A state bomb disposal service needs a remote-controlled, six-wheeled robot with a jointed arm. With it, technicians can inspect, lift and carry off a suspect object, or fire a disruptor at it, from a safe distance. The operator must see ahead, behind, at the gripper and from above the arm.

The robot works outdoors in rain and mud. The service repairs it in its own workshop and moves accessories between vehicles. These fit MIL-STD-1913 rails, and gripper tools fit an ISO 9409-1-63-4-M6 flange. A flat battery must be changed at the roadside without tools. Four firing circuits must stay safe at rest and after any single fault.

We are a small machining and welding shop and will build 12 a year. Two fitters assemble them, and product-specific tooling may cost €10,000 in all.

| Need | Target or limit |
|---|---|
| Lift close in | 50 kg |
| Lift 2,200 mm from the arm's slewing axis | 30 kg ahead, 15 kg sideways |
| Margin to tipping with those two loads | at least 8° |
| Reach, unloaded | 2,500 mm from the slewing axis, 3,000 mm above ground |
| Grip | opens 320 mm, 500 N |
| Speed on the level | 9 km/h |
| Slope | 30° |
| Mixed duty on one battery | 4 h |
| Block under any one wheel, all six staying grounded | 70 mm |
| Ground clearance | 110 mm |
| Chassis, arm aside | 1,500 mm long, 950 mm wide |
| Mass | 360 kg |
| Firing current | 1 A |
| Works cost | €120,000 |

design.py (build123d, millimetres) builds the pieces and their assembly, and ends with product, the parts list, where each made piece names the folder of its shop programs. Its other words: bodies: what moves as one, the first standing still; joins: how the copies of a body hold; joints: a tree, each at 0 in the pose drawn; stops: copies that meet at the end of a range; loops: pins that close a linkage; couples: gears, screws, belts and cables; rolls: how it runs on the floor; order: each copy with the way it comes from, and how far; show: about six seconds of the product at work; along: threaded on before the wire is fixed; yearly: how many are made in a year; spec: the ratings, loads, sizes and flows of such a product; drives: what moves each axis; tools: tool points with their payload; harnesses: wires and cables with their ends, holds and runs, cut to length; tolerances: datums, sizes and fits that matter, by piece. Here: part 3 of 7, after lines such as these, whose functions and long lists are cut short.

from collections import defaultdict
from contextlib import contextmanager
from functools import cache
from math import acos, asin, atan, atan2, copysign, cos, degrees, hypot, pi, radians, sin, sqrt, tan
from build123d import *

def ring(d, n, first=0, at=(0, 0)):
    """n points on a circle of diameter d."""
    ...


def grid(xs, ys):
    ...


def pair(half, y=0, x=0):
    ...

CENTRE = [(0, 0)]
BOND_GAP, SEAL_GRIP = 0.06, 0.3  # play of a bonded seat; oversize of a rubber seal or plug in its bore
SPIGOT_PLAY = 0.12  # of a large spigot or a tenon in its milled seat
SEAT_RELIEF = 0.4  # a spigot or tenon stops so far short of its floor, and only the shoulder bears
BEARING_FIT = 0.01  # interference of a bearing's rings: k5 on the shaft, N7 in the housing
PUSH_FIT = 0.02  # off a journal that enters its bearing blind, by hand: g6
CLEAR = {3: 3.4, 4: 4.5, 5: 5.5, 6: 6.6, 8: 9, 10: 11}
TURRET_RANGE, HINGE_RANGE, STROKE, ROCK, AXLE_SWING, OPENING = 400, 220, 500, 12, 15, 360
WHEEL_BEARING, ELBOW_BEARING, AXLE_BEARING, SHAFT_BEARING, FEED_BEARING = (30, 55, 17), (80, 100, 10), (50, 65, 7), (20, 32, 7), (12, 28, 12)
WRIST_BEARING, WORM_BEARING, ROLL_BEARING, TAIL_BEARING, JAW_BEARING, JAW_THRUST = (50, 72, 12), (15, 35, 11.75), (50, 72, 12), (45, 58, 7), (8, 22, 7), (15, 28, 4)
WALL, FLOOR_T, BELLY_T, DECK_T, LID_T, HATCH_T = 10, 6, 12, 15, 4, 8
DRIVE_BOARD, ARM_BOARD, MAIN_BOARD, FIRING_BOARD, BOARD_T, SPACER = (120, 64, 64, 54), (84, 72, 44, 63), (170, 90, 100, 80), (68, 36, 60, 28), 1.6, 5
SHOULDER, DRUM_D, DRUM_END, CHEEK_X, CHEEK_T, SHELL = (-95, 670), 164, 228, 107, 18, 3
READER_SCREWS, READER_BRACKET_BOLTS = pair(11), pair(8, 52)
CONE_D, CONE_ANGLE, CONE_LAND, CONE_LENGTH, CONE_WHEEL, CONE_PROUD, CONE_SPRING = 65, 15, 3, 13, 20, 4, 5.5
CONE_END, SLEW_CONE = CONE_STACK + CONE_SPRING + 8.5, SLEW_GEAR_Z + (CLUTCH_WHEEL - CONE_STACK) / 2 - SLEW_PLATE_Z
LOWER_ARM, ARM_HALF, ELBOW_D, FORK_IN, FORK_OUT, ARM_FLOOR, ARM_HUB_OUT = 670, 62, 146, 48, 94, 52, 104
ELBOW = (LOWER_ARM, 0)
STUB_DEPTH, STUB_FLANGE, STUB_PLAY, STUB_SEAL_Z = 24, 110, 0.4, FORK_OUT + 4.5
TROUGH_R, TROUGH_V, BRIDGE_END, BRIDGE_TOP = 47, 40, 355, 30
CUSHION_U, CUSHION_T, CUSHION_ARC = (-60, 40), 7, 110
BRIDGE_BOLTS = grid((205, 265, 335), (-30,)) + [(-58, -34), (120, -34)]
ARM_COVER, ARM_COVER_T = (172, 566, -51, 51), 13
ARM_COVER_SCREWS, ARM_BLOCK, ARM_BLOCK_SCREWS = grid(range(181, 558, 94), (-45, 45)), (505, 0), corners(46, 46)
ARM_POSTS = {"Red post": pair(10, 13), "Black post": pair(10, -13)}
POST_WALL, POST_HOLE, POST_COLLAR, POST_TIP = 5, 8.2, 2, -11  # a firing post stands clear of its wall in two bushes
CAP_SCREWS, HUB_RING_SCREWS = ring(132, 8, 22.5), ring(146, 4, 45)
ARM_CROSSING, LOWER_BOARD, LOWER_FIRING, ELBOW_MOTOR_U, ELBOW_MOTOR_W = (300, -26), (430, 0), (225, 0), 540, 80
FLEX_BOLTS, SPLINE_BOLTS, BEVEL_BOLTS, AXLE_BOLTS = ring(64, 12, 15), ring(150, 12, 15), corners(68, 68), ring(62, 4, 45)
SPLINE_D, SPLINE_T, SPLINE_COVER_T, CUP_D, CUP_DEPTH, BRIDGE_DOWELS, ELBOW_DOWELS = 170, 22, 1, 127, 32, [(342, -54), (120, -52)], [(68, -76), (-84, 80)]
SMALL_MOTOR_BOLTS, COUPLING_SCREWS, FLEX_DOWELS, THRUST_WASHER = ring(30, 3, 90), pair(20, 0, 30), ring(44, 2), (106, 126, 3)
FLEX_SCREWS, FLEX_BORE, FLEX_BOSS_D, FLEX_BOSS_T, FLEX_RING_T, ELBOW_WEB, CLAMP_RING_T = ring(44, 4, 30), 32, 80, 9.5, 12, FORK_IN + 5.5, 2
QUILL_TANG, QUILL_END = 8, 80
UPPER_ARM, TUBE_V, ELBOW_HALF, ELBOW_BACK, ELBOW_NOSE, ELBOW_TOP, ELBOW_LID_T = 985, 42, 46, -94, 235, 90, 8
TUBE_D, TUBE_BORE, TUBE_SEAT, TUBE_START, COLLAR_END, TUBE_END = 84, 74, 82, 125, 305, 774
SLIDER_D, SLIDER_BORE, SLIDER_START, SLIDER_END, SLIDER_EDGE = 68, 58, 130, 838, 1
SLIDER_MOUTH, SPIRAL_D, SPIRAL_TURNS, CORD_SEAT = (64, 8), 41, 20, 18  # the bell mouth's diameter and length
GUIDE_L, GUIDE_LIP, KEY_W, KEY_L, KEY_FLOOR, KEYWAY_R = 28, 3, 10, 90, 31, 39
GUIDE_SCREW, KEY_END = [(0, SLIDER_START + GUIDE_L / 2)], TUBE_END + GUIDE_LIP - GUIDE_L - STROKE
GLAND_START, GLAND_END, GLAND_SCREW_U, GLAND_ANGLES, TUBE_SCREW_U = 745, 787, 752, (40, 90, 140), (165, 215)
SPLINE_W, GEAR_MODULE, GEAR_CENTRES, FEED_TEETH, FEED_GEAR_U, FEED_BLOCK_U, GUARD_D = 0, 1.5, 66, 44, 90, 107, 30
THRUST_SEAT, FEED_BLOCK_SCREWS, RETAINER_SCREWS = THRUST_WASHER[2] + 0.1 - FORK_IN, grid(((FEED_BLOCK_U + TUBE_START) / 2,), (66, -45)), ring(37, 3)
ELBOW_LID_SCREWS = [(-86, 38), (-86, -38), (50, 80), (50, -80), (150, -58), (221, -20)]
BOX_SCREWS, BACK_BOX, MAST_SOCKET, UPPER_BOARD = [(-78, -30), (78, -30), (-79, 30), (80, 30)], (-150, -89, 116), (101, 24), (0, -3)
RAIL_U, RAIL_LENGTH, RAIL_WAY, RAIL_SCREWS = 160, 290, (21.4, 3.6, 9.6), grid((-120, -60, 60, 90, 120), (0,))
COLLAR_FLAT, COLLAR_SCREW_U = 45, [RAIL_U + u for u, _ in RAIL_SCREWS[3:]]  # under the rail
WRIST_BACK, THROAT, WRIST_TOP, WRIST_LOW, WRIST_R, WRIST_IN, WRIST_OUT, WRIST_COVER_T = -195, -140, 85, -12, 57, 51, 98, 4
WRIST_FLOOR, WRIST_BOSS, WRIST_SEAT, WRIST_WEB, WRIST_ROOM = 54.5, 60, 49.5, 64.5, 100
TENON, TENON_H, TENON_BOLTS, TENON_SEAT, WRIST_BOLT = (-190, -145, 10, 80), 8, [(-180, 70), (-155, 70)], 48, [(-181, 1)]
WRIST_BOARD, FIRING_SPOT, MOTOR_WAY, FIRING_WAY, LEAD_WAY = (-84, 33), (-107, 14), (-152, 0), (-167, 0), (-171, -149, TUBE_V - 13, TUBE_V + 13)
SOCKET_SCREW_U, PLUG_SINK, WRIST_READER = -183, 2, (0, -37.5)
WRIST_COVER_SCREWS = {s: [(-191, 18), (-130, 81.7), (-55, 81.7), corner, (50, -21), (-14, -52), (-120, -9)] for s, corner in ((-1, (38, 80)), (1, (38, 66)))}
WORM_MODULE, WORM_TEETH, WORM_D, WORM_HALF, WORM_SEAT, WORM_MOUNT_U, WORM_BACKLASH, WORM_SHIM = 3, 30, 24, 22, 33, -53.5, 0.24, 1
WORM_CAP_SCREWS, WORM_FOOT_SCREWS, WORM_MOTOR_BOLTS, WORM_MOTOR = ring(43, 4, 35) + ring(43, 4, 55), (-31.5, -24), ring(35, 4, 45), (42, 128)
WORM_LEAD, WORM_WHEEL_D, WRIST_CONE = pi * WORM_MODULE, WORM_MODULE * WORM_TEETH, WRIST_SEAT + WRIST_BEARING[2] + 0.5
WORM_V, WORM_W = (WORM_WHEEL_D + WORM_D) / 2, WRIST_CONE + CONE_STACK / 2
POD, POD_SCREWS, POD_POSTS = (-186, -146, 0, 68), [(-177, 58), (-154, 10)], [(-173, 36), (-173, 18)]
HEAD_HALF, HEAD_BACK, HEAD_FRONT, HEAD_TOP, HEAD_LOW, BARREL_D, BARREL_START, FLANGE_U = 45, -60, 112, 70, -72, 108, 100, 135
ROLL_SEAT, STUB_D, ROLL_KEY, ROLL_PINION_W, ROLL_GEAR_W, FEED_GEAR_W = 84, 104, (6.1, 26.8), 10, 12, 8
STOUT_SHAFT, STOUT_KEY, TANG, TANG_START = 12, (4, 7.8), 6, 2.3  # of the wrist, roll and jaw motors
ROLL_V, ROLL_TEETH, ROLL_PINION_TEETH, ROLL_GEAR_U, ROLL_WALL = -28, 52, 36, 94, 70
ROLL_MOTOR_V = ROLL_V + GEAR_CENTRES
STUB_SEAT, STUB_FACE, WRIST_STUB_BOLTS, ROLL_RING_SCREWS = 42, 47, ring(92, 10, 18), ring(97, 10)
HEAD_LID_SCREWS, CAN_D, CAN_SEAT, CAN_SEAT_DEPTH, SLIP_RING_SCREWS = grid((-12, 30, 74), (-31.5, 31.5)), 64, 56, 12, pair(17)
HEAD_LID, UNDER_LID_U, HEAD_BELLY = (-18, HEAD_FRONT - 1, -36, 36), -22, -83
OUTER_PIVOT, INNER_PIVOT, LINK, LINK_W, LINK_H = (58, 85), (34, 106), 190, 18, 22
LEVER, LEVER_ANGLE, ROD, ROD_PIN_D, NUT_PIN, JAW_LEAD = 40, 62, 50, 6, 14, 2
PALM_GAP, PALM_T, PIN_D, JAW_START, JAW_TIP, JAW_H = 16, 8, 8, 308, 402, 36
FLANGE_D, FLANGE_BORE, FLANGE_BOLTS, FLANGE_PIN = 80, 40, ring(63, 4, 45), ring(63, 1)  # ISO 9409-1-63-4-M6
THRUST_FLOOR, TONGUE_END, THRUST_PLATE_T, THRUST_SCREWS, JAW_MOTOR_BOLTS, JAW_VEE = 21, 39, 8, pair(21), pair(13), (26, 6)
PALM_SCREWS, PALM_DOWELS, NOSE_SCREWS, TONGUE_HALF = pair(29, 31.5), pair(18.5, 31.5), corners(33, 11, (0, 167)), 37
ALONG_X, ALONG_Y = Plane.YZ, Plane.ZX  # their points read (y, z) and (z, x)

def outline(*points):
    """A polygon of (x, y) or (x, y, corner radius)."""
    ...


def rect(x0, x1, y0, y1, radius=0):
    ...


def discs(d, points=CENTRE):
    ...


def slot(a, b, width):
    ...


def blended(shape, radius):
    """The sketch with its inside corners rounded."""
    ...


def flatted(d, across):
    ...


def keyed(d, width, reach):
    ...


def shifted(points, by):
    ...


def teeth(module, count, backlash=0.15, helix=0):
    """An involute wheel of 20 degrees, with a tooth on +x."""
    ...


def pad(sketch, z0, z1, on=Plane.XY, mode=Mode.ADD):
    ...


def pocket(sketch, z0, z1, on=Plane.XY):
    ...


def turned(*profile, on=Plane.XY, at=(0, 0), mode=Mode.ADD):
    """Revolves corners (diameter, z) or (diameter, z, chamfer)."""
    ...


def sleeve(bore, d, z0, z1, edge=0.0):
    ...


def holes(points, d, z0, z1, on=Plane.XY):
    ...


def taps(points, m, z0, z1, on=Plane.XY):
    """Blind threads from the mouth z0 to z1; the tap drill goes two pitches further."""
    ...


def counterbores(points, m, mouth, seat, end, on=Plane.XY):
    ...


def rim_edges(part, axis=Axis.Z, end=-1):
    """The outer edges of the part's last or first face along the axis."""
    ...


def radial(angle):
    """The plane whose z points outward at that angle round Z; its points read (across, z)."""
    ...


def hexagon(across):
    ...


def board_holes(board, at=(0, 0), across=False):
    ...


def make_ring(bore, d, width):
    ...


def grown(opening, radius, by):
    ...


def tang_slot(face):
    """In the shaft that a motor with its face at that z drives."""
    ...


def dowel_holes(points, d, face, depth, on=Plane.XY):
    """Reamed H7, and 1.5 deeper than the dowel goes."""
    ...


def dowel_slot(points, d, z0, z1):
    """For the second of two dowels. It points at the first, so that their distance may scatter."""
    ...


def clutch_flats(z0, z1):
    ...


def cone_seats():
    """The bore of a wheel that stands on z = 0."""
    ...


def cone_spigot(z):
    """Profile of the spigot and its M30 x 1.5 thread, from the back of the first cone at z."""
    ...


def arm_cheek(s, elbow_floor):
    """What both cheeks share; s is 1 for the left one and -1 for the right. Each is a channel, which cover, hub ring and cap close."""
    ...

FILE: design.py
def make_right_arm_cheek():
    """Holds the elbow's board and encoder, and the cable."""
    bosses = board_holes(ARM_BOARD, LOWER_BOARD)
    with BuildPart() as cheek:
        add(arm_cheek(-1, -ARM_FLOOR))
        holes([ELBOW], AXLE_BEARING[0], -FORK_IN, -ARM_FLOOR)
        holes(shifted(AXLE_BOLTS, ELBOW), 4, -FORK_IN, -ARM_FLOOR)
        holes(bosses + shifted(READER_SCREWS, (LOWER_ARM, 46)), 3, -FORK_IN, -ARM_FLOOR)
        holes([(LOWER_ARM, 46)], 11, -FORK_IN, -ARM_FLOOR)
    return cheek.part


def make_arm_bridge():
    """Joins the cheeks; the upper arm folds into its trough."""
    with BuildPart() as bridge:
        pad(blended(discs(DRUM_D) + rect(0, BRIDGE_END + 50, -ARM_HALF, ARM_HALF), 30) & rect(-100, BRIDGE_END, -100, BRIDGE_TOP), -FORK_IN, FORK_IN)
        holes([(TROUGH_V, 0)], 2 * TROUGH_R, -100, BRIDGE_END, ALONG_X)
        for u0, u1 in ((-46, 110), (130, 196), (214, 256), (274, 326)):
            pocket(rect(u0, u1, -57, -12, 11), -FORK_IN, FORK_IN)
        for s in (1, -1):
            taps(BRIDGE_BOLTS, 6, s * FORK_IN, s * (FORK_IN - 15))
            dowel_holes(BRIDGE_DOWELS, 8, s * FORK_IN, -s * 10)
    return bridge.part


def make_arm_cushion():
    """Lines the trough where the folded upper arm lies; z runs along it."""
    fan = outline((0, 0), *ring(4 * TROUGH_R, 1, 270 - CUSHION_ARC / 2), *ring(4 * TROUGH_R, 1, 270 + CUSHION_ARC / 2))
    with BuildPart() as cushion:
        pad((discs(2 * TROUGH_R) - discs(2 * (TROUGH_R - CUSHION_T))) & fan, *CUSHION_U)
    return cushion.part


def make_plain_arm_cover():
    """A raised panel, with tongues that close the cable and shaft grooves."""
    u0, u1, v0, v1 = ARM_COVER
    with BuildPart() as cover:
        pad(rect(*ARM_COVER, 8), 0, ARM_COVER_T)
        chamfer(rim_edges(cover), 1.5)
        pad(rect(0, LOWER_ARM, -42, 42) - discs(DRUM_D + 1) - discs(ELBOW_D + 1, [ELBOW]), 0, 2)
        pocket(rect(u0 + 16, u1 - 10, v0 + 13, v1 - 13, 12), 0, ARM_COVER_T - 3)
        holes(ARM_COVER_SCREWS, CLEAR[4], 0, ARM_COVER_T)
    return cover.part


def make_arm_cover():
    """The left one carries the block with the firing posts."""
    with BuildPart() as cover:
        add(make_plain_arm_cover())
        holes([ARM_BLOCK], 46, 0, ARM_COVER_T)
        holes(shifted(ARM_BLOCK_SCREWS, ARM_BLOCK), 3, 0, ARM_COVER_T)
    return cover.part


def make_accessory_block():
    with BuildPart() as block:
        pad(rect(-30, 30, -30, 30, 6), 0, 12)
        holes(ARM_BLOCK_SCREWS, CLEAR[3], 0, 12)
        holes(CENTRE, 50, 0, 12 - POST_WALL)
        holes([p for row in ARM_POSTS.values() for p in row], POST_HOLE, 0, 12)
    return block.part


def make_hub_ring():
    thick, bore = ARM_HUB_OUT - FORK_OUT, STUB_FLANGE + STUB_PLAY
    with BuildPart() as part:
        turned((bore, 0, 0.5), (DRUM_D, 0, 0.5), (DRUM_D, thick, 0.5), (bore + 2, thick), (bore, thick - 2.5))
        counterbores(HUB_RING_SCREWS, 4, thick, 4, 0)
    return part.part


def make_elbow_cap():
    with BuildPart() as cap:
        turned((0, 9), (118, 9), (118, 0), (ELBOW_D, 0), (ELBOW_D, 12, 2), (0, 12))
        holes(CAP_SCREWS, CLEAR[4], 0, 12)
    return cap.part


def make_elbow_motor_mount():
    """z runs along the motor's shaft, y away from the cheek's floor"""
    low = ARM_FLOOR - ELBOW_MOTOR_W
    with BuildPart() as mount:
        pad(outline((-37, low), (37, low), (37, low + 26), (23, low + 26, 3.2), (23, 21, 8), (-23, 21, 8), (-23, low + 26, 3.2), (-37, low + 26)), 0, 12)
        holes(CENTRE, 20.2, 0, 12)
        counterbores(SMALL_MOTOR_BOLTS, 3, 12, 6, 0)
        holes([(6, -31), (6, 31)], CLEAR[4], low, 0, ALONG_Y)
    return mount.part


def make_slip_coupling():
    with BuildPart() as coupling:
        pad(discs(26), 0, 60)
        pocket(discs(8.02) - rect(-4, 4, 3.01, 5), 0, 60)
        holes(COUPLING_SCREWS, 4, 0, 13, ALONG_Y)
    return coupling.part


def make_bevel_gearbox():
    with BuildPart() as case:
        pad(rect(-40, 40, -40, 40, 7), -16, -11)
        pad(rect(-30, 24, -24, 24, 4), -16, 21)
        holes(CENTRE, 24.2, -16, 16)
        holes(CENTRE, 8.1, -30, 0, ALONG_X)
        holes(BEVEL_BOLTS, CLEAR[5], -16, -11)
    return case.part


def make_bevel_output():
    with BuildPart() as output:
        pad(discs(24) - flatted(14.06, 11.06), -16, 15.9)
    return output.part


# ---------------------------------------------------------------- elbow; the reducer's z runs to the right from the circular spline's seat
def make_circular_spline():
    with BuildPart() as spline:
        sleeve(CUP_D + 0.5, SPLINE_D - 0.02, 0, SPLINE_T, 1)
        holes(SPLINE_BOLTS, CLEAR[8], 0, SPLINE_T)
    return spline.part


def make_flexspline():
    floor, boss = -CUP_DEPTH, FLEX_BOSS_T - CUP_DEPTH
    outside = [(FLEX_BORE, floor), (FLEX_BOSS_D, floor), (FLEX_BOSS_D, floor + 0.7), (CUP_D - 11.5, floor + 0.7), (CUP_D - 1.9, floor + 5.5), (CUP_D - 1.4, 0), (CUP_D, 0), (CUP_D, SPLINE_T)]
    with BuildPart() as cup:
        turned(*outside, (CUP_D - 2.8, SPLINE_T), (CUP_D - 2.8, 0), (CUP_D - 3.4, floor + 6.2), (CUP_D - 13, floor + 2), (FLEX_BOSS_D, floor + 2), (FLEX_BOSS_D, boss), (FLEX_BORE, boss))
        holes(FLEX_SCREWS, CLEAR[4], floor, boss)
        holes(FLEX_BOLTS, CLEAR[8], floor, boss)
    return cup.part


def make_wave_generator():
    with BuildPart() as plug:
        pad(discs(CUP_D - 3.2) - flatted(18 - BEARING_FIT, 15), 0, SPLINE_T - 1)
        pocket(discs(CUP_D - 15) - discs(CUP_D - 30), 13, SPLINE_T)
    return plug.part


def make_spline_cover():
    """Keeps the grease in, and the cables off the wave generator."""
    with BuildPart() as cover:
        pad(discs(SPLINE_D - 2), 0, SPLINE_COVER_T)
        holes(SPLINE_BOLTS, CLEAR[8], 0, SPLINE_COVER_T)
    return cover.part


def flex_pilot():
    """Profile of the pilot with which ring and hub enter the flexspline's bore, below z = 0."""
    return (28, -4), (FLEX_BORE - 0.04, -4, 0.5), (FLEX_BORE - 0.04, 0)


def make_flexspline_ring():
    """The nut plate in the cup; four small screws hold it and the flexspline to the hub before the cup is closed."""
    with BuildPart() as part:
        turned(*flex_pilot(), (FLEX_BOSS_D, 0, 0.5), (FLEX_BOSS_D, FLEX_RING_T, 0.5), (28, FLEX_RING_T, 0.5))
        holes(FLEX_BOLTS, 8, 0, FLEX_RING_T)
        holes(FLEX_SCREWS, 4.2, 0, FLEX_RING_T)
    return part.part


def make_clamp_ring():
    """Spreads the heads' load on the cheek's bare web. Twelve M8 hold 12 x 29 kN x 0.15 x 32 mm = 1670 N m by friction; the dowels only locate."""
    with BuildPart() as part:
        pad(discs(FLEX_BOSS_D) - discs(FLEX_BORE), 0, CLAMP_RING_T)
        holes(FLEX_BOLTS, 8.4, 0, CLAMP_RING_T)
    return part.part


def make_elbow_hub():
    """Carries the left bearing, and ties the flexspline to the left cheek."""
    with BuildPart() as hub:
        turned(*flex_pilot(), (86, 0), (86, 2), (ELBOW_BEARING[0], 2), (ELBOW_BEARING[0], 16, 0.8), (SHAFT_BEARING[1], 16, 0.5), (SHAFT_BEARING[1], 9), (28, 9))
        holes(FLEX_BOLTS, CLEAR[8], 0, 16)
        holes(FLEX_DOWELS, 6, 0, 16)
        taps([(x, -y) for x, y in FLEX_SCREWS], 4, 0, 10)
    return hub.part


def quill_tang(play=0.0):
    return slot(*pair(3), 9 + play)


def make_elbow_shaft():
    """Pressed into the wave generator on the bench; it ends within its bearing, so that the upper arm slides into the fork."""
    end, shoulder, floor = 0.3 - FORK_IN, SHAFT_BEARING[2] - FORK_IN, QUILL_TANG + 0.5 - FORK_IN
    with BuildPart() as shaft:
        turned((0, end), (SHAFT_BEARING[0], end, 0.5), (SHAFT_BEARING[0], shoulder), (23, shoulder), (23, 0, 0.3), (18, 0), (18, 18, 0.5), (0, 18))
        pocket(discs(20) - flatted(20, 15), 0, 18)
        pocket(quill_tang(0.1), end, floor)
        taps(CENTRE, 5, floor, floor + 11)
    return shaft.part


def make_elbow_quill():
    """Drives the shaft from the bevel gearbox. Its screw draws the bearing's inner ring between its collar and the shaft's shoulder."""
    with BuildPart() as quill:
        turned((0, -QUILL_END), (14, -QUILL_END, 0.5), (14, -60), (23, -60, 0.5), (23, -FORK_IN), (0, -FORK_IN))
        pad(quill_tang(), -FORK_IN, QUILL_TANG - FORK_IN)
        pocket(discs(20) - flatted(20, 11), -QUILL_END, -61)
        holes(CENTRE, CLEAR[5], -QUILL_END, 0)
    return quill.part


def make_elbow_axle():
    """The hollow right pivot; z = 0 on the cheek's floor."""
    journal = AXLE_BEARING[0] - PUSH_FIT
    with BuildPart() as axle:
        turned((40, -13, 2), (journal, -13, 0.5), (journal, 0), (72, 0), (72, 4, 0.5), (40, 4, 2))
        holes(AXLE_BOLTS, CLEAR[4], 0, 4)
    return axle.part


def make_thrust_washer():
    """Takes the upper arm's thrust to the left; the left bearing takes that to the right."""
    return make_ring(*THRUST_WASHER)


def elbow_outline():
    return outline((ELBOW_BACK, ELBOW_TOP), (ELBOW_BACK, -91), (60, -91, 80), (205, -55, 40), (ELBOW_NOSE, -12), (ELBOW_NOSE, ELBOW_TOP))


def elbow_lid_outline(gap=0.0):
    return outline((-100, 100), (-100, -100), (260, -100), (260, -4 - gap), (TUBE_START + 4 - gap, -4 - gap, 8), (TUBE_START + 4 - gap, 100))


def elbow_body():
    """Flat-sided, with its long edges chamfered and the underside of its nose sloping up towards the tube's collar."""
    with BuildPart() as body:
        pad(elbow_outline(), -ELBOW_HALF, ELBOW_HALF)
        chamfer([e for end in (0, -1) for e in rim_edges(body, end=end) if e.center().X > ELBOW_BACK + 1 and e.center().X < ELBOW_NOSE - 1], 4)
    return body.part


def make_elbow_housing():
    lid = ELBOW_HALF - ELBOW_LID_T
    motor = TUBE_V - GEAR_CENTRES
    with BuildPart() as housing:
        add(elbow_body())
        pocket(elbow_lid_outline(), lid, ELBOW_HALF)
        for d, floor in ((SPLINE_D, SPLINE_W), (CUP_D + 4, -34), (ELBOW_BEARING[1], -44), (94, -ELBOW_HALF)):
            holes(CENTRE, d, lid, floor)
        pocket(discs(THRUST_WASHER[1] + 0.4) - discs(THRUST_WASHER[0] - 0.4), -ELBOW_HALF, THRUST_SEAT)
        holes(FEED_BLOCK_SCREWS, CLEAR[6], -ELBOW_HALF, -37)
        holes(FEED_BLOCK_SCREWS, 11, -ELBOW_HALF, 4 - ELBOW_HALF)
        taps(SPLINE_BOLTS, 8, SPLINE_W, SPLINE_W - 20)
        pocket(rect(81, TUBE_START, -64, 82, 8.5), -37, lid)  # spur gears and their block
        pocket(rect(100, 214, motor - 19, motor + 19, 8.5), -19, lid)  # motor
        for way in (rect(-100, -20, 48, 72, 9), rect(-100, -20, -72, -46, 9), rect(40, 100, -50, 60, 9)):  # cable ways
            pocket(way, 18, lid)
        holes([(TUBE_V, 0)], TUBE_SEAT, TUBE_START + 5 - SEAT_RELIEF, ELBOW_NOSE, ALONG_X)
        holes([(TUBE_V, 0)], TUBE_BORE, TUBE_START - 2, TUBE_START + 5, ALONG_X)
        holes(grid(TUBE_SCREW_U, (TUBE_V,)), 8, -ELBOW_HALF, ELBOW_HALF)
        taps(ELBOW_LID_SCREWS, 4, lid, lid - 10)
        dowel_holes(ELBOW_DOWELS, 6, lid, -9)
        holes([(0, RAIL_U + u) for u, _ in RAIL_SCREWS[1:3]], 4, ELBOW_TOP, 80, ALONG_Y)
        taps([(0, RAIL_U + u) for u, _ in RAIL_SCREWS[:1]], 4, ELBOW_TOP, ELBOW_TOP - 8, ALONG_Y)
        taps(BOX_SCREWS, 4, ELBOW_BACK, ELBOW_BACK + 6.2, ALONG_X)
        taps(board_holes(ARM_BOARD, UPPER_BOARD), 3, ELBOW_BACK, ELBOW_BACK + 7, ALONG_X)
    return housing.part


def make_elbow_lid():
    inner = ELBOW_HALF - ELBOW_LID_T
    with BuildPart() as lid:
        add(elbow_body())
        pad(elbow_lid_outline(0.3), inner, ELBOW_HALF, mode=Mode.INTERSECT)
        holes(CENTRE, AXLE_BEARING[1], inner + 1, ELBOW_HALF)
        holes(CENTRE, 61, inner, ELBOW_HALF)
        pocket(discs(102.2) - discs(81.8), ELBOW_HALF - 2, ELBOW_HALF)
        counterbores(ELBOW_LID_SCREWS, 4, ELBOW_HALF, inner + 3.5, inner)
        dowel_holes(ELBOW_DOWELS[:1], 6, inner, 5)
        dowel_slot(ELBOW_DOWELS, 6, inner, inner + 5.5)
        counterbores(FEED_BLOCK_SCREWS, 6, ELBOW_HALF, ELBOW_HALF - 4, inner)
    return lid.part


def back_box_body(inset):
    back, low, top = BACK_BOX
    with BuildPart() as body:
        pad(outline((ELBOW_BACK - inset, top - inset), (back + inset, top - inset, 34 - inset), (back + inset, 10, 120), (back + 16 + inset, low + inset, 22 - inset), (ELBOW_BACK - inset, low + inset)), inset - ELBOW_HALF, ELBOW_HALF - inset)
        fillet([e for end in (0, -1) for e in rim_edges(body, end=end) if e.center().X < ELBOW_BACK - 5], 8 - inset)
    return body.part


def make_back_box():
    outside, room = back_box_body(0), back_box_body(SHELL)
    with BuildPart() as pillars:
        pad(discs(13, BOX_SCREWS), BACK_BOX[0] - 1, ELBOW_BACK, ALONG_X)
        add(outside, mode=Mode.INTERSECT)
    with BuildPart() as box:
        add(outside)
        add(room, mode=Mode.SUBTRACT)
        pocket(rect(BACK_BOX[1] + 5, ELBOW_TOP - 6, -40, 40, 4), ELBOW_BACK - SHELL - 1, ELBOW_BACK, ALONG_X)
        add(pillars.part)
        counterbores(BOX_SCREWS, 4, BACK_BOX[0], ELBOW_BACK - 25, ELBOW_BACK, ALONG_X)
        holes([MAST_SOCKET], 12.6, ELBOW_BACK - SHELL - 1, ELBOW_BACK, ALONG_X)
    return box.part


def make_mast_socket():
    """M12 panel socket to IEC 61076-2-101."""
    with BuildPart() as socket:
        turned((0, -9), (12, -9), (12, 0), (14, 0), (14, 13, 1), (0, 13))
        pad(hexagon(15), 0, 4)
    return socket.part


# ---------------------------------------------------------------- telescope; z is the distance from the elbow, drawn in
def make_outer_tube():
    """The keyway lies within, behind the wiper; the telescope breathes through the cable ways."""
    start = TUBE_START + 5
    with BuildPart() as tube:
        turned((TUBE_BORE, start), (TUBE_SEAT - 0.05, start, 1), (TUBE_SEAT - 0.05, ELBOW_NOSE), (92, ELBOW_NOSE), (92, COLLAR_END, 2), (TUBE_D, COLLAR_END), (TUBE_D, TUBE_END, 0.5), (TUBE_BORE, TUBE_END))
        holes(grid((0,), TUBE_SCREW_U), 8, -TUBE_D / 2, TUBE_D / 2, ALONG_X)
        pocket(rect(-15, 15, COLLAR_FLAT, 50), ELBOW_NOSE, COLLAR_END)
        pocket(rect(-KEY_W / 2 - 0.05, KEY_W / 2 + 0.05, -KEYWAY_R, 0), start, TUBE_END)
        holes(grid(COLLAR_SCREW_U, (0,)), 4, 30, COLLAR_FLAT, ALONG_Y)
        for angle in GLAND_ANGLES:
            holes([(0, GLAND_SCREW_U)], 4, 30, TUBE_D / 2, radial(angle))
    return tube.part


def make_rail_packing():
    with BuildPart() as packing:
        pad(rect(ELBOW_NOSE + 1 - RAIL_U, COLLAR_END - 2 - RAIL_U, -7.5, 7.5, 2), 0, ELBOW_TOP - TUBE_V - COLLAR_FLAT)
        holes(RAIL_SCREWS[3:], CLEAR[4], 0, 5)
    return packing.part


def key_plan(play=0.0):
    return slot((KEY_END - KEY_L + KEY_W / 2, 0), (KEY_END - KEY_W / 2, 0), KEY_W + play)


def make_sliding_tube():
    u0, _, v0, v1 = LEAD_WAY
    with BuildPart() as tube:
        turned((SLIDER_BORE, SLIDER_START + SLIDER_MOUTH[1]), (SLIDER_MOUTH[0], SLIDER_START), (SLIDER_D, SLIDER_START, SLIDER_EDGE), (SLIDER_D, SLIDER_END, SLIDER_EDGE), (SLIDER_BORE, SLIDER_END))
        pocket(key_plan(0.1), -SLIDER_D / 2, -KEY_FLOOR, ALONG_Y)
        pocket(rect(v0 - TUBE_V, v1 - TUBE_V, UPPER_ARM + u0, SLIDER_END + 10, 6), -SLIDER_D / 2, -20, ALONG_X)  # way for the spiral cord
        holes([(UPPER_ARM + SOCKET_SCREW_U, 0)], 6, -SLIDER_D, SLIDER_D, ALONG_Y)
        holes(GUIDE_SCREW, 5, -SLIDER_D, SLIDER_D, ALONG_X)
    return tube.part


def make_front_guide():
    """The gland holds its lip on the tube's end, z = 0."""
    bore, seat, tail = SLIDER_D + 0.15, TUBE_BORE - 0.06, GUIDE_LIP - GUIDE_L
    with BuildPart() as guide:
        turned((bore, tail, 0.5), (seat, tail, 0.5), (seat, 0), (TUBE_SEAT, 0), (TUBE_SEAT, GUIDE_LIP), (bore, GUIDE_LIP))
    return guide.part

def make_rear_guide():
    with BuildPart() as guide:
        sleeve(SLIDER_D + 0.06, TUBE_BORE - 0.2, SLIDER_START, SLIDER_START + GUIDE_L, 0.5)
        holes(GUIDE_SCREW, 5.1, -TUBE_D, TUBE_D, ALONG_X)
    return guide.part


def make_tube_gland():
    with BuildPart() as gland:
        turned((TUBE_D + 0.1, GLAND_START), (91, GLAND_START, 1), (91, GLAND_END, 2), (78, GLAND_END), (78, GLAND_END - 7), (SLIDER_D + 0.6, GLAND_END - 7), (SLIDER_D + 0.6, TUBE_END + GUIDE_LIP), (TUBE_D + 0.1, TUBE_END + GUIDE_LIP))
        for angle in GLAND_ANGLES:
            holes([(0, GLAND_SCREW_U)], CLEAR[4], 40, 46, radial(angle))
    return gland.part


def make_telescope_key():
    """Lies in the sliding tube and runs in the outer one, at 11 MPa under the roll's peak torque; its nose stops the stroke at the front guide"""
    with BuildPart() as key:
        pad(key_plan(), -KEY_FLOOR, 0.2 - KEYWAY_R, ALONG_Y)
    return key.part


def make_feed_block():
    """Carries the screw's thrust bearing and the motor; it is screwed between the housing's wall and its lid"""
    motor, thick = (0, -GEAR_CENTRES), TUBE_START - FEED_BLOCK_U
    with BuildPart() as block:
        pad(rect(-38, 37, -97, 31, 1) - rect(-50, -21, -76, 17, 6) - rect(-50, -CORD_SEAT, -34, 17, 6), 0, thick)
        holes(CENTRE, FEED_BEARING[1], 0, FEED_BEARING[2])
        holes(CENTRE, 24, 0, thick)
        holes(CENTRE, GUARD_D + 0.1, thick - 4, thick)
        holes([motor], 20.2, 0, thick)
        holes([motor], 37, 8, thick)
        counterbores(shifted(SMALL_MOTOR_BOLTS, motor), 3, 0, 3.5, 8)
        taps(RETAINER_SCREWS, 4, 0, 10.5)
        for face, tip in ((-38, -28), (37, 27)):
            taps([(v - TUBE_V, u - FEED_BLOCK_U) for u, v in FEED_BLOCK_SCREWS], 6, face, tip, ALONG_X)
    return block.part


def make_bearing_retainer():
    with BuildPart() as part:
        pad(discs(48) - discs(25), 0, 3)
        holes(RETAINER_SCREWS, CLEAR[4], 0, 3)
    return part.part


def spur_gear(count, bore, width=FEED_GEAR_W, wall=6):
    """A spur gear with a hub of 7 for a set screw on +y."""
    pad(teeth(GEAR_MODULE, count), 0, width)
    pad(discs(bore + 2 * wall), width, width + 7)
    holes(CENTRE, bore, 0, width + 7)
    holes([(width + 3.5, 0)], 4, 0, bore / 2 + wall, ALONG_Y)


def make_feed_pinion():
    with BuildPart() as gear:
        spur_gear(FEED_TEETH, 8)
    return gear.part


def make_feed_gear():
    with BuildPart() as gear:
        spur_gear(FEED_TEETH, 12)
        pad(discs(17) - discs(12), 15, FEED_BLOCK_U - FEED_GEAR_U)
    return gear.part


def make_lead_screw():
    with BuildPart() as screw:
        turned((0, FEED_GEAR_U - 6), (10, FEED_GEAR_U - 6), (10, FEED_GEAR_U + 0.5), (12, FEED_GEAR_U + 0.5), (12, FEED_BLOCK_U + 12), (16, FEED_BLOCK_U + 12), (16, FEED_BLOCK_U + 17), (14, FEED_BLOCK_U + 17), (14, SLIDER_START + STROKE + 42, 2), (0, SLIDER_START + STROKE + 42))
        pocket(rect(-6, 6, 5, 6), FEED_GEAR_U + 7, FEED_GEAR_U + 16)
    return screw.part


def make_lead_nut():
    with BuildPart() as nut:
        turned((14.1, 0), (25, 0, 1), (25, 24), (22, 24), (22, 38), (14.1, 38))
    return nut.part


def make_screw_guard():
    """Carries the spiral cord, clear of the lead screw and of the sliding tube's bore"""
    with BuildPart() as tube:
        sleeve(GUARD_D - 4, GUARD_D, TUBE_START - 4, SLIDER_START + STROKE + 50)
    return tube.part


def make_push_tube():
    """From the nut to the wrist fork, M22 x 1.5 at both ends"""
    start = SLIDER_START + 24
    with BuildPart() as tube:
        sleeve(20, 25, start, SLIDER_END)
        for end, s in ((start, 1), (SLIDER_END, -1)):
            holes(CENTRE, 22, end, end + s * 17)
            holes(CENTRE, 20.5, end, end + s * 21)
    return tube.part


def make_screw_plug():
    with BuildPart() as plug:
        turned((0, -14), (22, -14, 1), (22, 0), (27, 0), (27, 4, 0.5), (0, 4))
        pocket(hexagon(10), -3.5, 4)
    return plug.part


# ---------------------------------------------------------------- wrist
def make_wrist_base():
    with BuildPart() as base:
        pad(rect(WRIST_BACK, THROAT, WRIST_LOW, WRIST_TOP), -WRIST_IN, WRIST_IN)
        holes([(TUBE_V, 0)], SLIDER_D + SPIGOT_PLAY, WRIST_BACK, SLIDER_END - UPPER_ARM, ALONG_X)
        holes([(TUBE_V, 0)], 22.5, WRIST_BACK, THROAT, ALONG_X)
        holes([(TUBE_V, 0)], 28, THROAT - PLUG_SINK, THROAT, ALONG_X)
        pocket(rect(*LEAD_WAY, 6), 16, WRIST_IN)
        holes([MOTOR_WAY, FIRING_WAY], 11.5, -WRIST_IN, WRIST_IN)
        for s, face in ((1, WRIST_TOP), (-1, WRIST_LOW)):
            counterbores([(0, SOCKET_SCREW_U)], 6, face, TUBE_V + s * (SLIDER_BORE / 2 + 8), TUBE_V, ALONG_Y)
            pocket(rect(*TENON, 6), s * (WRIST_IN - TENON_H), s * WRIST_IN)
            taps(TENON_BOLTS, 6, s * (WRIST_IN - TENON_H), s * (TENON_SEAT - 18))
            taps(WRIST_BOLT, 6, s * WRIST_IN, s * (WRIST_FLOOR - 18))
    return base.part


def wrist_outline(s):
    """The left side, s = -1, keeps its top corner for the worm."""
    return outline((WRIST_BACK, WRIST_TOP, 3), (WRIST_BACK, WRIST_LOW, 3), (-70, WRIST_LOW, 20), (-34, -WRIST_R, 40), (25, -WRIST_R, 44), (WRIST_R, -29, 44), (WRIST_R, WRIST_TOP, 3 if s < 0 else WRIST_R))


def wrist_cheek(s, room, bay, well, board_screws):
    """Its tenon locates it in the base and carries the wrist's torque; the face round it bears. Room, bay and well are its pockets, each deeper than the last."""
    inner, outer, tenon = s * WRIST_IN, s * WRIST_OUT, s * (WRIST_IN - TENON_H + SEAT_RELIEF)
    pad(wrist_outline(s), inner, outer)
    pad(grown(TENON, 6, -SPIGOT_PLAY / 2), tenon, inner)
    pocket(room, s * WRIST_WEB, outer)
    pocket(bay, s * WRIST_BOSS, outer)
    pocket(well, s * WRIST_FLOOR, outer)
    taps(board_screws, 3, s * WRIST_BOSS, s * (WRIST_BOSS - 6.5))
    holes(CENTRE, WRIST_BEARING[1], inner, s * (WRIST_SEAT + WRIST_BEARING[2]))
    holes(CENTRE, CONE_D + 2, inner, outer)
    counterbores(TENON_BOLTS, 6, s * WRIST_FLOOR, s * TENON_SEAT, tenon)
    holes(WRIST_BOLT, CLEAR[6], inner, s * WRIST_FLOOR)
    holes([MOTOR_WAY, FIRING_WAY], 11.5, inner, s * WRIST_FLOOR)
    taps(WRIST_COVER_SCREWS[s], 3, outer, outer - s * 7)


def make_left_wrist_cheek():
    """Holds the worm gear, its clutch and its motor, and under the motor the firing board."""
    worm, top, wall, seat = (WORM_V, -WORM_W), WORM_V + WORM_MOTOR[0] / 2 + 0.5, WORM_MOUNT_U + 5, -WORM_SEAT - WORM_BEARING[2]
    back = [(-190, top, 5.5), (-190, 30, 5.5), (-187, 25, 5.5), (-187, -6, 5.5)]
    bay = outline(*back, (-66, -6, 5.5), (wall, 20, 5.5), (wall, top, 5.5))
    well = outline(*back, (-141, -6, 5.5), (-141, 36, 5.5), (wall, 36, 4.2), (wall, top, 5.5))
    with BuildPart() as cheek:
        wrist_cheek(-1, discs(WRIST_ROOM) + rect(-27, 27, 20, WORM_V + 18, 7), bay, well, board_holes(FIRING_BOARD, FIRING_SPOT))
        holes([worm], WORM_BEARING[1], seat, WRIST_R, ALONG_X)
        holes([worm], 29, wall - 1, seat, ALONG_X)
        taps(shifted(WORM_CAP_SCREWS, worm), 3, WRIST_R, WRIST_R - 9.5, ALONG_X)
        taps([(WORM_MOUNT_U, WORM_V + v) for v in WORM_FOOT_SCREWS], 4, -WRIST_BOSS, 6.2 - WRIST_BOSS)
    return cheek.part


def make_right_wrist_cheek():
    """Holds the wrist's board and encoder."""
    back, r = [(-187, 78, 6), (-187, -6, 6)], WRIST_ROOM / 2
    room = discs(WRIST_ROOM) + outline(*back, (0, -6), (r, 0), (r, 78, r))
    bay = outline(*back, (-40, -6, 6), (-40, 22, 6), (-20, 42, 6), (20, 42, 6), (20, 66, 6), (0, 78, 6))
    well = outline(*back, (-113, -6, 6), (-113, 8, 6), (-46, 8, 6), (-46, 58, 6), (-113, 58, 6), (-113, 78, 6))
    with BuildPart() as cheek:
        wrist_cheek(1, room, bay, well, board_holes(ARM_BOARD, WRIST_BOARD))
        pocket(rect(*LEAD_WAY, 6), WRIST_IN - TENON_H, WRIST_FLOOR)
        taps(shifted(READER_SCREWS, WRIST_READER), 3, WRIST_WEB, WRIST_WEB - 6.5)
    return cheek.part


def wrist_cover(s):
    pad(wrist_outline(s), 0, s * WRIST_COVER_T)
    holes(WRIST_COVER_SCREWS[s], CLEAR[3], 0, s * WRIST_COVER_T)
    holes(POD_SCREWS, 4, 0, s * WRIST_COVER_T)
    pocket(slot(*shifted(POD_POSTS, (1, 1)), 19), 0, s * WRIST_COVER_T)


def make_left_wrist_cover():
    with BuildPart() as cover:
        wrist_cover(-1)
        turned((0, 0), (78, 0), (78, -9, 2), (0, -9))
        holes(CENTRE, 50, 0, -9)
        holes(CENTRE, 62, 0, -7)
        pocket(outline((-140, 66, 4), (-48, 66, 4), (-48, 34, 4), (-76, 34, 4), (-100, 6, 4), (-140, 6, 4)), 1.5 - WRIST_COVER_T, -WRIST_COVER_T)
    return cover.part


def make_right_wrist_cover():
    with BuildPart() as cover:
        wrist_cover(1)
    return cover.part


def socket_pod(s):
    pad(rect(*POD, 5), 0, s * 22)
    pocket(rect(POD[0] + 4, POD[1] - 5, 22, 51, 5) + rect(POD[0] + 4, POD[1] - 16, 10, 40, 5), 0, s * (22 - POST_WALL))
    counterbores(POD_SCREWS, 4, s * 22, s * 16, 0)
    pocket(rect(*sorted((5 * s, 17 * s)), POD[0] + 7, POD[1] - 7, 2.5), POD[3] - 3, POD[3], ALONG_Y)
    holes(POD_POSTS, POST_HOLE, 0, s * 22)
    holes([(42, s * 11)], 12, POD[1] - 9, POD[1], ALONG_X)


def make_left_socket_pod():
    with BuildPart() as pod:
        socket_pod(-1)
    return pod.part


def make_right_socket_pod():
    with BuildPart() as pod:
        socket_pod(1)
    return pod.part


def make_arm_socket():
    with BuildPart() as socket:
        turned((0, -6), (12, -6), (12, 0), (20, 0), (20, 4), (17, 4), (17, 10), (21, 10), (21, 26, 2), (0, 26))
    return socket.part


def make_firing_post():
    """z = 0 on the housing; the stud is the conductor."""
    with BuildPart() as post:
        turned((0, POST_TIP), (4, POST_TIP), (4, POST_COLLAR), (13, POST_COLLAR), (13, 4), (11, 5), (14, 7), (13, 17, 1.5), (0, 17))
    return post.part


def make_post_bush():
    """One from each side of the wall keeps stud and nut off the metal."""
    tip, d = 0.1 - POST_WALL / 2, POST_HOLE - 0.2
    with BuildPart() as bush:
        turned((4.2, tip), (d, tip, 0.3), (d, 0), (15, 0), (15, POST_COLLAR), (4.2, POST_COLLAR))
    return bush.part


def worm_flank(r):
    """Half the thickness of the worm's thread at that radius."""
    return WORM_LEAD / 4 - (r - WORM_D / 2) * tan(radians(20))


def make_worm():
    """One start, right-handed, with a gap on +x; its slotted tail takes the motor's tang"""
    journal, tip, root = WORM_BEARING[0], WORM_D / 2 + WORM_MODULE, WORM_D / 2 - 1.2 * WORM_MODULE
    tail, nose, neck = WORM_MOUNT_U - 4 + TANG_START + 0.2, WORM_SEAT + WORM_BEARING[2], 17.6
    half = [(r, WORM_LEAD / 2 - worm_flank(r)) for r in (root, tip + 0.3)]
    with BuildPart() as groove:
        with BuildLine() as path:
            Helix(WORM_LEAD, WORM_LEAD, WORM_D / 2)
        sweep(Plane.XZ * outline(*half, *[(r, -z) for r, z in half[::-1]]), path.line, is_frenet=True)
    with BuildPart() as worm:
        pad(Rot(0, 0, 100) * discs(2 * tip), -WORM_HALF, WORM_HALF)
        for k in range(-3, 3):
            add(Pos(0, 0, k * WORM_LEAD) * groove.part, mode=Mode.SUBTRACT)
        for s, end in ((1, nose), (-1, tail)):
            turned((0, s * WORM_HALF), (neck, s * WORM_HALF), (neck, s * WORM_SEAT), (journal, s * WORM_SEAT), (journal, end, 0.5), (0, end))
        tang_slot(WORM_MOUNT_U - 4)
    return worm.part


def worm_wheel_gap(z):
    """A tooth gap on +x, at z from the wheel's middle: what the worm's section there clears as it rolls through like a rack."""
    pitch, rise, tip = WORM_WHEEL_D / 2, WORM_LEAD / 2 / pi, sqrt((WORM_D / 2 + WORM_MODULE) ** 2 - z**2)
    root = WORM_V - sqrt((WORM_D / 2 + 1.2 * WORM_MODULE) ** 2 - z**2)
    radii = [root + (pitch + 2 * WORM_MODULE - root) * share for share in (0, 0.12, 0.28, 0.5, 0.75, 1)]

    def flank(radius, s):
        reach = []
        for y in (tip - 0.05 * k for k in range(240)):
            if hypot(y, z) > WORM_D / 2 - 1.2 * WORM_MODULE and (y == tip or WORM_V - y < radius):
                side = worm_flank(hypot(y, z)) + WORM_BACKLASH / 2 + s * rise * atan2(z, y)
                swing = acos(min(1, (WORM_V - y) / radius))
                reach.append(side / pitch + abs(swing - radius * sin(swing) / pitch))
        return radius * cos(max(reach)), s * radius * sin(max(reach)), z

    left, right = ([flank(radius, s) for radius in radii] for s in (1, -1))
    return Face(Wire([Edge.make_spline(left), Edge.make_line(left[-1], right[-1]), Edge.make_spline(right[::-1]), Edge.make_line(right[0], left[0])]))


def make_worm_wheel():
    """Throated. At 250 N m, to DIN 3996: flanks 630 MPa of 660, roots 56 MPa of 128"""
    half = CONE_WHEEL / 2
    with BuildPart() as gap:
        loft([worm_wheel_gap((half + 0.5) * k / 3) for k in range(-3, 4)])
    with BuildPart() as wheel:
        pad(Rot(0, 0, 180 / WORM_TEETH) * discs(WORM_WHEEL_D + 2 * WORM_MODULE + 2), 0, CONE_WHEEL)
        with Locations((0, 0, half)):
            Torus(WORM_V, WORM_D / 2 - WORM_MODULE, rotation=(0, 0, 180 / WORM_TEETH), mode=Mode.SUBTRACT)
            with PolarLocations(0, WORM_TEETH):
                add(gap.part, mode=Mode.SUBTRACT)
        cone_seats()
    return wheel.part


def make_worm_cap():
    depth, seat = WORM_SEAT + WORM_BEARING[2] + WORM_SHIM - WRIST_R, WORM_BEARING[1] - 0.1
    with BuildPart() as cap:
        pad(rect(-22, 22, -22, 22, 12), 0, 4)
        pad(discs(seat) - discs(29), depth, 0)
        holes(WORM_CAP_SCREWS, CLEAR[3], 0, 4)
    return cap.part


def make_worm_motor_mount():
    """Its slot drops over the worm's tail; x is outward."""
    foot = WRIST_BOSS - WORM_W
    with BuildPart() as mount:
        pad(outline((-19, 18), (-19, -18), (foot, -18, 1.6), (foot, -37), (foot + 11, -37), (foot + 11, -18, 2.5), (19, -18), (19, 18)), 0, 8)
        pocket(discs(20.1) + rect(-20, 0, -7.8, 7.8), 0, 8)
        counterbores(WORM_MOTOR_BOLTS, 4, 8, 4, 0)
        holes([(v, 4) for v in WORM_FOOT_SCREWS], CLEAR[4], foot, foot + 11, ALONG_X)
    return mount.part


def wrist_stub(*rest):
    """Flange and bearing seat, and the rest of the profile; z is the distance from the head's middle plane."""
    turned((STUB_D - SPIGOT_PLAY, STUB_SEAT, 0.5), (STUB_D - SPIGOT_PLAY, STUB_FACE, 0.5), (56, STUB_FACE), (56, WRIST_SEAT), (WRIST_BEARING[0], WRIST_SEAT), *rest)
    holes(WRIST_STUB_BOLTS, CLEAR[5], STUB_SEAT, STUB_FACE)


def make_drive_stub():
    end = WRIST_CONE + CONE_END
    with BuildPart() as stub:
        wrist_stub((WRIST_BEARING[0], WRIST_CONE, 0.5), *cone_spigot(WRIST_CONE), (18, end), (18, WRIST_CONE - 6), (40, WRIST_CONE - 6), (40, STUB_SEAT))
        clutch_flats(WRIST_CONE, end)
    return stub.part


def make_cable_stub():
    with BuildPart() as stub:
        wrist_stub((WRIST_BEARING[0], WRIST_WEB + 6, 0.5), (40, WRIST_WEB + 6, 2), (40, STUB_SEAT, 2))
    return stub.part


def make_star_nut():
    with BuildPart() as nut:
        turned((30, 0), (48, 0), (48, 20, 1), (0, 20), (0, 13), (30, 13))
        pocket(discs(26, ring(42, 3, 30)), 15, 20)
    return nut.part


def make_head():
    """The roll housing."""
    roll, motor = [(ROLL_V, 0)], [(ROLL_MOTOR_V, 0)]
    face, belly = FLANGE_U - 4, HEAD_BELLY
    with BuildPart() as head:
        half = [(HEAD_TOP, 36), (48, HEAD_HALF, 10), (HEAD_LOW, HEAD_HALF, 24)]
        section = outline(*half, *[(v, -w, *corner) for v, w, *corner in half[::-1]])
        pad(section, HEAD_BACK, BARREL_START, ALONG_X)
        pad(blended(section + discs(BARREL_D, roll), 10.5), BARREL_START, HEAD_FRONT, ALONG_X)
        pad(Pos(*roll[0]) * flatted(BARREL_D, 2 * HEAD_HALF), 40, BARREL_START, ALONG_X)
        pad(discs(BARREL_D, roll), HEAD_FRONT, face, ALONG_X)
        pad(outline((belly, -HEAD_HALF, 9), (belly, HEAD_HALF, 9), (ROLL_V, HEAD_HALF), (ROLL_V, -HEAD_HALF)), HEAD_LID[0] + UNDER_LID_U, HEAD_LID[1] + UNDER_LID_U, ALONG_X)
        pocket(rect(-26, 26, -32, 68, 8.5), belly, -62, ALONG_Y)
        taps([(w, u + UNDER_LID_U) for u, w in HEAD_LID_SCREWS], 3, belly, belly + 7, ALONG_Y)
        for d, end in ((ROLL_SEAT, 78), (TAIL_BEARING[1], 20), (52, 14), (23, 0)):
            holes(roll, d, face, end, ALONG_X)
        holes(roll, 46, HEAD_BACK, 8, ALONG_X)
        holes(motor, 53, HEAD_BACK, 0, ALONG_X)
        holes(roll + motor, CAN_SEAT, HEAD_BACK, HEAD_BACK + CAN_SEAT_DEPTH, ALONG_X)
        pocket(rect(-27, 27, -10, ROLL_WALL, 6.5) + slot((-22, ROLL_WALL - 6.5), (22, ROLL_WALL - 6.5), 13), ROLL_MOTOR_V - 27, HEAD_TOP, ALONG_Y)
        pocket(rect(-30, 30, ROLL_WALL + 8, HEAD_FRONT - 4, 6.5), 6, HEAD_TOP, ALONG_Y)
        holes(motor, 20.2, ROLL_WALL - 1, ROLL_WALL + 9, ALONG_X)
        bolts = [(ROLL_MOTOR_V + y, x) for x, y in SMALL_MOTOR_BOLTS]
        holes(bolts, CLEAR[4], ROLL_WALL - 1, ROLL_WALL + 9, ALONG_X)
        holes(bolts, 7.5, HEAD_FRONT - 6, HEAD_FRONT, ALONG_X)  # a driver reaches the motor's screws
        holes([(ROLL_MOTOR_V + 4, 0)], 4, HEAD_FRONT - 6, HEAD_FRONT, ALONG_X)
        taps(shifted(ROLL_RING_SCREWS, roll[0]), 4, face, face - 10, ALONG_X)
        holes([(ROLL_V, x) for x, _ in SLIP_RING_SCREWS], 3, 8, 14, ALONG_X)
        taps([(w, u) for u, w in HEAD_LID_SCREWS], 3, HEAD_TOP, HEAD_TOP - 7, ALONG_Y)
        for s in (1, -1):
            holes(CENTRE, STUB_D, s * STUB_SEAT, s * HEAD_HALF)
            holes(CENTRE, 80, s * 32, s * STUB_SEAT)
            taps(WRIST_STUB_BOLTS, 5, s * STUB_SEAT, s * (STUB_SEAT - 9))
        pocket(rect(-33, 4, -24, 24, 9), -STUB_SEAT, STUB_SEAT)  # way for the leads
        holes([(HEAD_BACK + 6, ROLL_V), (HEAD_BACK + 6, ROLL_MOTOR_V)], 4, 20, HEAD_HALF)
    return head.part


def make_head_lid():
    with BuildPart() as lid:
        pad(rect(*HEAD_LID, 5), 0, WRIST_COVER_T)
        holes(HEAD_LID_SCREWS, CLEAR[3], 0, WRIST_COVER_T)
    return lid.part


def make_pinion_cover():
    with BuildPart() as cover:
        pad(discs(58) - discs(BARREL_D + 1, [(0, -GEAR_CENTRES)]), 0, FLOOR_T)
        counterbores([(0, 4)], 4, FLOOR_T, 2, 0)
    return cover.part


def make_head_can():
    """Covers the roll motor's tail or the slip ring's leads."""
    end = SEAT_RELIEF - CAN_SEAT_DEPTH
    with BuildPart() as can:
        turned((50, end), (CAN_SEAT - 0.1, end, 0.5), (CAN_SEAT - 0.1, 0), (CAN_D, 0), (CAN_D, 28), (58, 28), (58, 6), (50, 2))
    return can.part


def make_can_cap():
    with BuildPart() as cap:
        turned((54, -6), (58.05, -6, 0.5), (58.05, 0), (CAN_D, 0), (CAN_D, 24, 2), (0, 24), (0, 21), (54, 21))
    return cap.part


def make_roll_motor():
    """A gearhead of 52, and behind it motor, brake and encoder."""
    with BuildPart() as case:
        turned((0, -170), (40, -170, 1), (40, -78), (52, -78, 1), (52, 0, 3), (20, 0), (20, 2), (STOUT_SHAFT + 0.1, 2), (STOUT_SHAFT + 0.1, -10), (0, -10))
        holes(SMALL_MOTOR_BOLTS, 4, 0, -7)
    return case.part


def make_roll_motor_shaft():
    with BuildPart() as shaft:
        pad(discs(STOUT_SHAFT - 0.01), -10, 34)
        pad(Rot(0, 0, 180) * keyed(STOUT_SHAFT - 0.01, STOUT_KEY[0], STOUT_KEY[1] - 0.3), 16, 33)
    return shaft.part


def make_roll_pinion():
    with BuildPart() as gear:
        spur_gear(ROLL_PINION_TEETH, STOUT_SHAFT, ROLL_PINION_W, 5)
        pocket(keyed(STOUT_SHAFT, *STOUT_KEY), 0, ROLL_PINION_W + 7)
        holes(SMALL_MOTOR_BOLTS, 7.5, 0, ROLL_PINION_W)
    return gear.part


def make_roll_gear():
    with BuildPart() as gear:
        pad(Rot(0, 0, 180 / ROLL_TEETH) * teeth(GEAR_MODULE, ROLL_TEETH), 0, ROLL_GEAR_W)
        pad(discs(56), ROLL_GEAR_W, 16)
        pocket(keyed(ROLL_BEARING[0] + 0.1, *ROLL_KEY), 0, 16)
    return gear.part


def make_roll_key():
    with BuildPart() as key:
        pad(slot((0, -3), (0, 3), 6), 0, 4)
    return key.part


def make_roll_spindle():
    """z is the distance from the wrist axis; the jaw motor lies inside."""
    rim, tail = FLANGE_D - SPIGOT_PLAY, TAIL_BEARING[0] - PUSH_FIT
    with BuildPart() as spindle:
        turned((12, 16), (tail, 16, 0.5), (tail, 27), (47, 27), (47, 81), (50, 81, 1), (50, ROLL_GEAR_U + 28), (55, ROLL_GEAR_U + 28), (55, FLANGE_U + 2), (rim, FLANGE_U + 2, 0.5), (rim, FLANGE_U + 12, 0.5), (FLANGE_BORE, FLANGE_U + 12, 0.5), (FLANGE_BORE, 26), (36, 22), (12, 22))
        holes(FLANGE_BOLTS + FLANGE_PIN, 6, FLANGE_U + 2, FLANGE_U + 12)
        pocket(slot((0, ROLL_GEAR_U + 5), (0, ROLL_GEAR_U + 11), 6), 22.5, 26, ALONG_X)
    return spindle.part


def make_roll_ring():
    """The cartridge of the spindle's front bearing and seal."""
    face, seat = FLANGE_U - 4, ROLL_GEAR_U + 28
    with BuildPart() as part:
        turned((72, seat - 13, 0.5), (ROLL_SEAT - 0.05, seat - 13, 0.8), (ROLL_SEAT - 0.05, face), (BARREL_D, face), (BARREL_D, FLANGE_U, 0.8), (68, FLANGE_U, 0.5), (68, FLANGE_U - 8), (66, FLANGE_U - 8), (66, seat), (72, seat))
        holes([(y, x) for x, y in ROLL_RING_SCREWS], CLEAR[4], face, FLANGE_U)
    return part.part


def make_slip_ring():
    with BuildPart() as case:
        turned((0, -18), (22, -18), (22, 5), (44, 5), (44, 8), (22, 8), (22, 13), (12.1, 13), (12.1, 0), (0, 0))
        holes(SLIP_RING_SCREWS, CLEAR[3], 5, 8)
    return case.part


def make_slip_ring_rotor():
    with BuildPart() as rotor:
        pad(discs(12 - BOND_GAP), 0, 22)
    return rotor.part


# ---------------------------------------------------------------- gripper
def lever_pin(swing=0.0):
    """The lever's pin, from its link's pivot, with the jaws opened by that angle."""
    return -LEVER * cos(radians(swing - LEVER_ANGLE)), LEVER * sin(radians(swing - LEVER_ANGLE))


def nut_place(swing=0.0):
    x, y = lever_pin(swing)
    return OUTER_PIVOT[1] + y + sqrt(ROD**2 - (OUTER_PIVOT[0] + x - NUT_PIN) ** 2)


def tongue(half, inset=0.0):
    return rect(-half, half, inset - PALM_GAP, PALM_GAP - inset, 3)


def make_gripper_collar():
    """z runs forward from the roll flange, whose rim centres it and whose pin hole clocks it; the tongue holds the screw's thrust bearings and the palms."""
    with BuildPart() as collar:
        pad(discs(FLANGE_D + 6), 9, 24)
        holes(CENTRE, FLANGE_D, 9, 12)
        pad(tongue(TONGUE_HALF), 24, TONGUE_END)
        holes(CENTRE, 20.1, 12, 14.2)
        holes(CENTRE, 16, 12, THRUST_FLOOR)
        holes(CENTRE, JAW_THRUST[1] + 0.2, THRUST_FLOOR, TONGUE_END)
        counterbores(JAW_MOTOR_BOLTS, 3, TONGUE_END, 17, 12)
        holes([(0, 19)], 5.5, 12, 24)  # way for the camera's lead
        counterbores(FLANGE_BOLTS, 6, 24, 17.5, 12)
        dowel_holes(FLANGE_PIN, 6, 12, 8)
        taps(THRUST_SCREWS, 6, TONGUE_END, TONGUE_END - 14)
        for s in (1, -1):
            dowel_holes([(y, x) for x, y in PALM_DOWELS], 6, s * PALM_GAP, -s * 7, ALONG_Y)
        holes([(y, x) for x, y in PALM_SCREWS], 6, -PALM_GAP, PALM_GAP, ALONG_Y)
    return collar.part


def make_thrust_plate():
    """Takes the screw's pull in gripping"""
    with BuildPart() as plate:
        pad(tongue(27, 0.5), 0, THRUST_PLATE_T)
        holes(CENTRE, 16, 0, THRUST_PLATE_T)
        holes(THRUST_SCREWS, CLEAR[6], 0, THRUST_PLATE_T)
    return plate.part
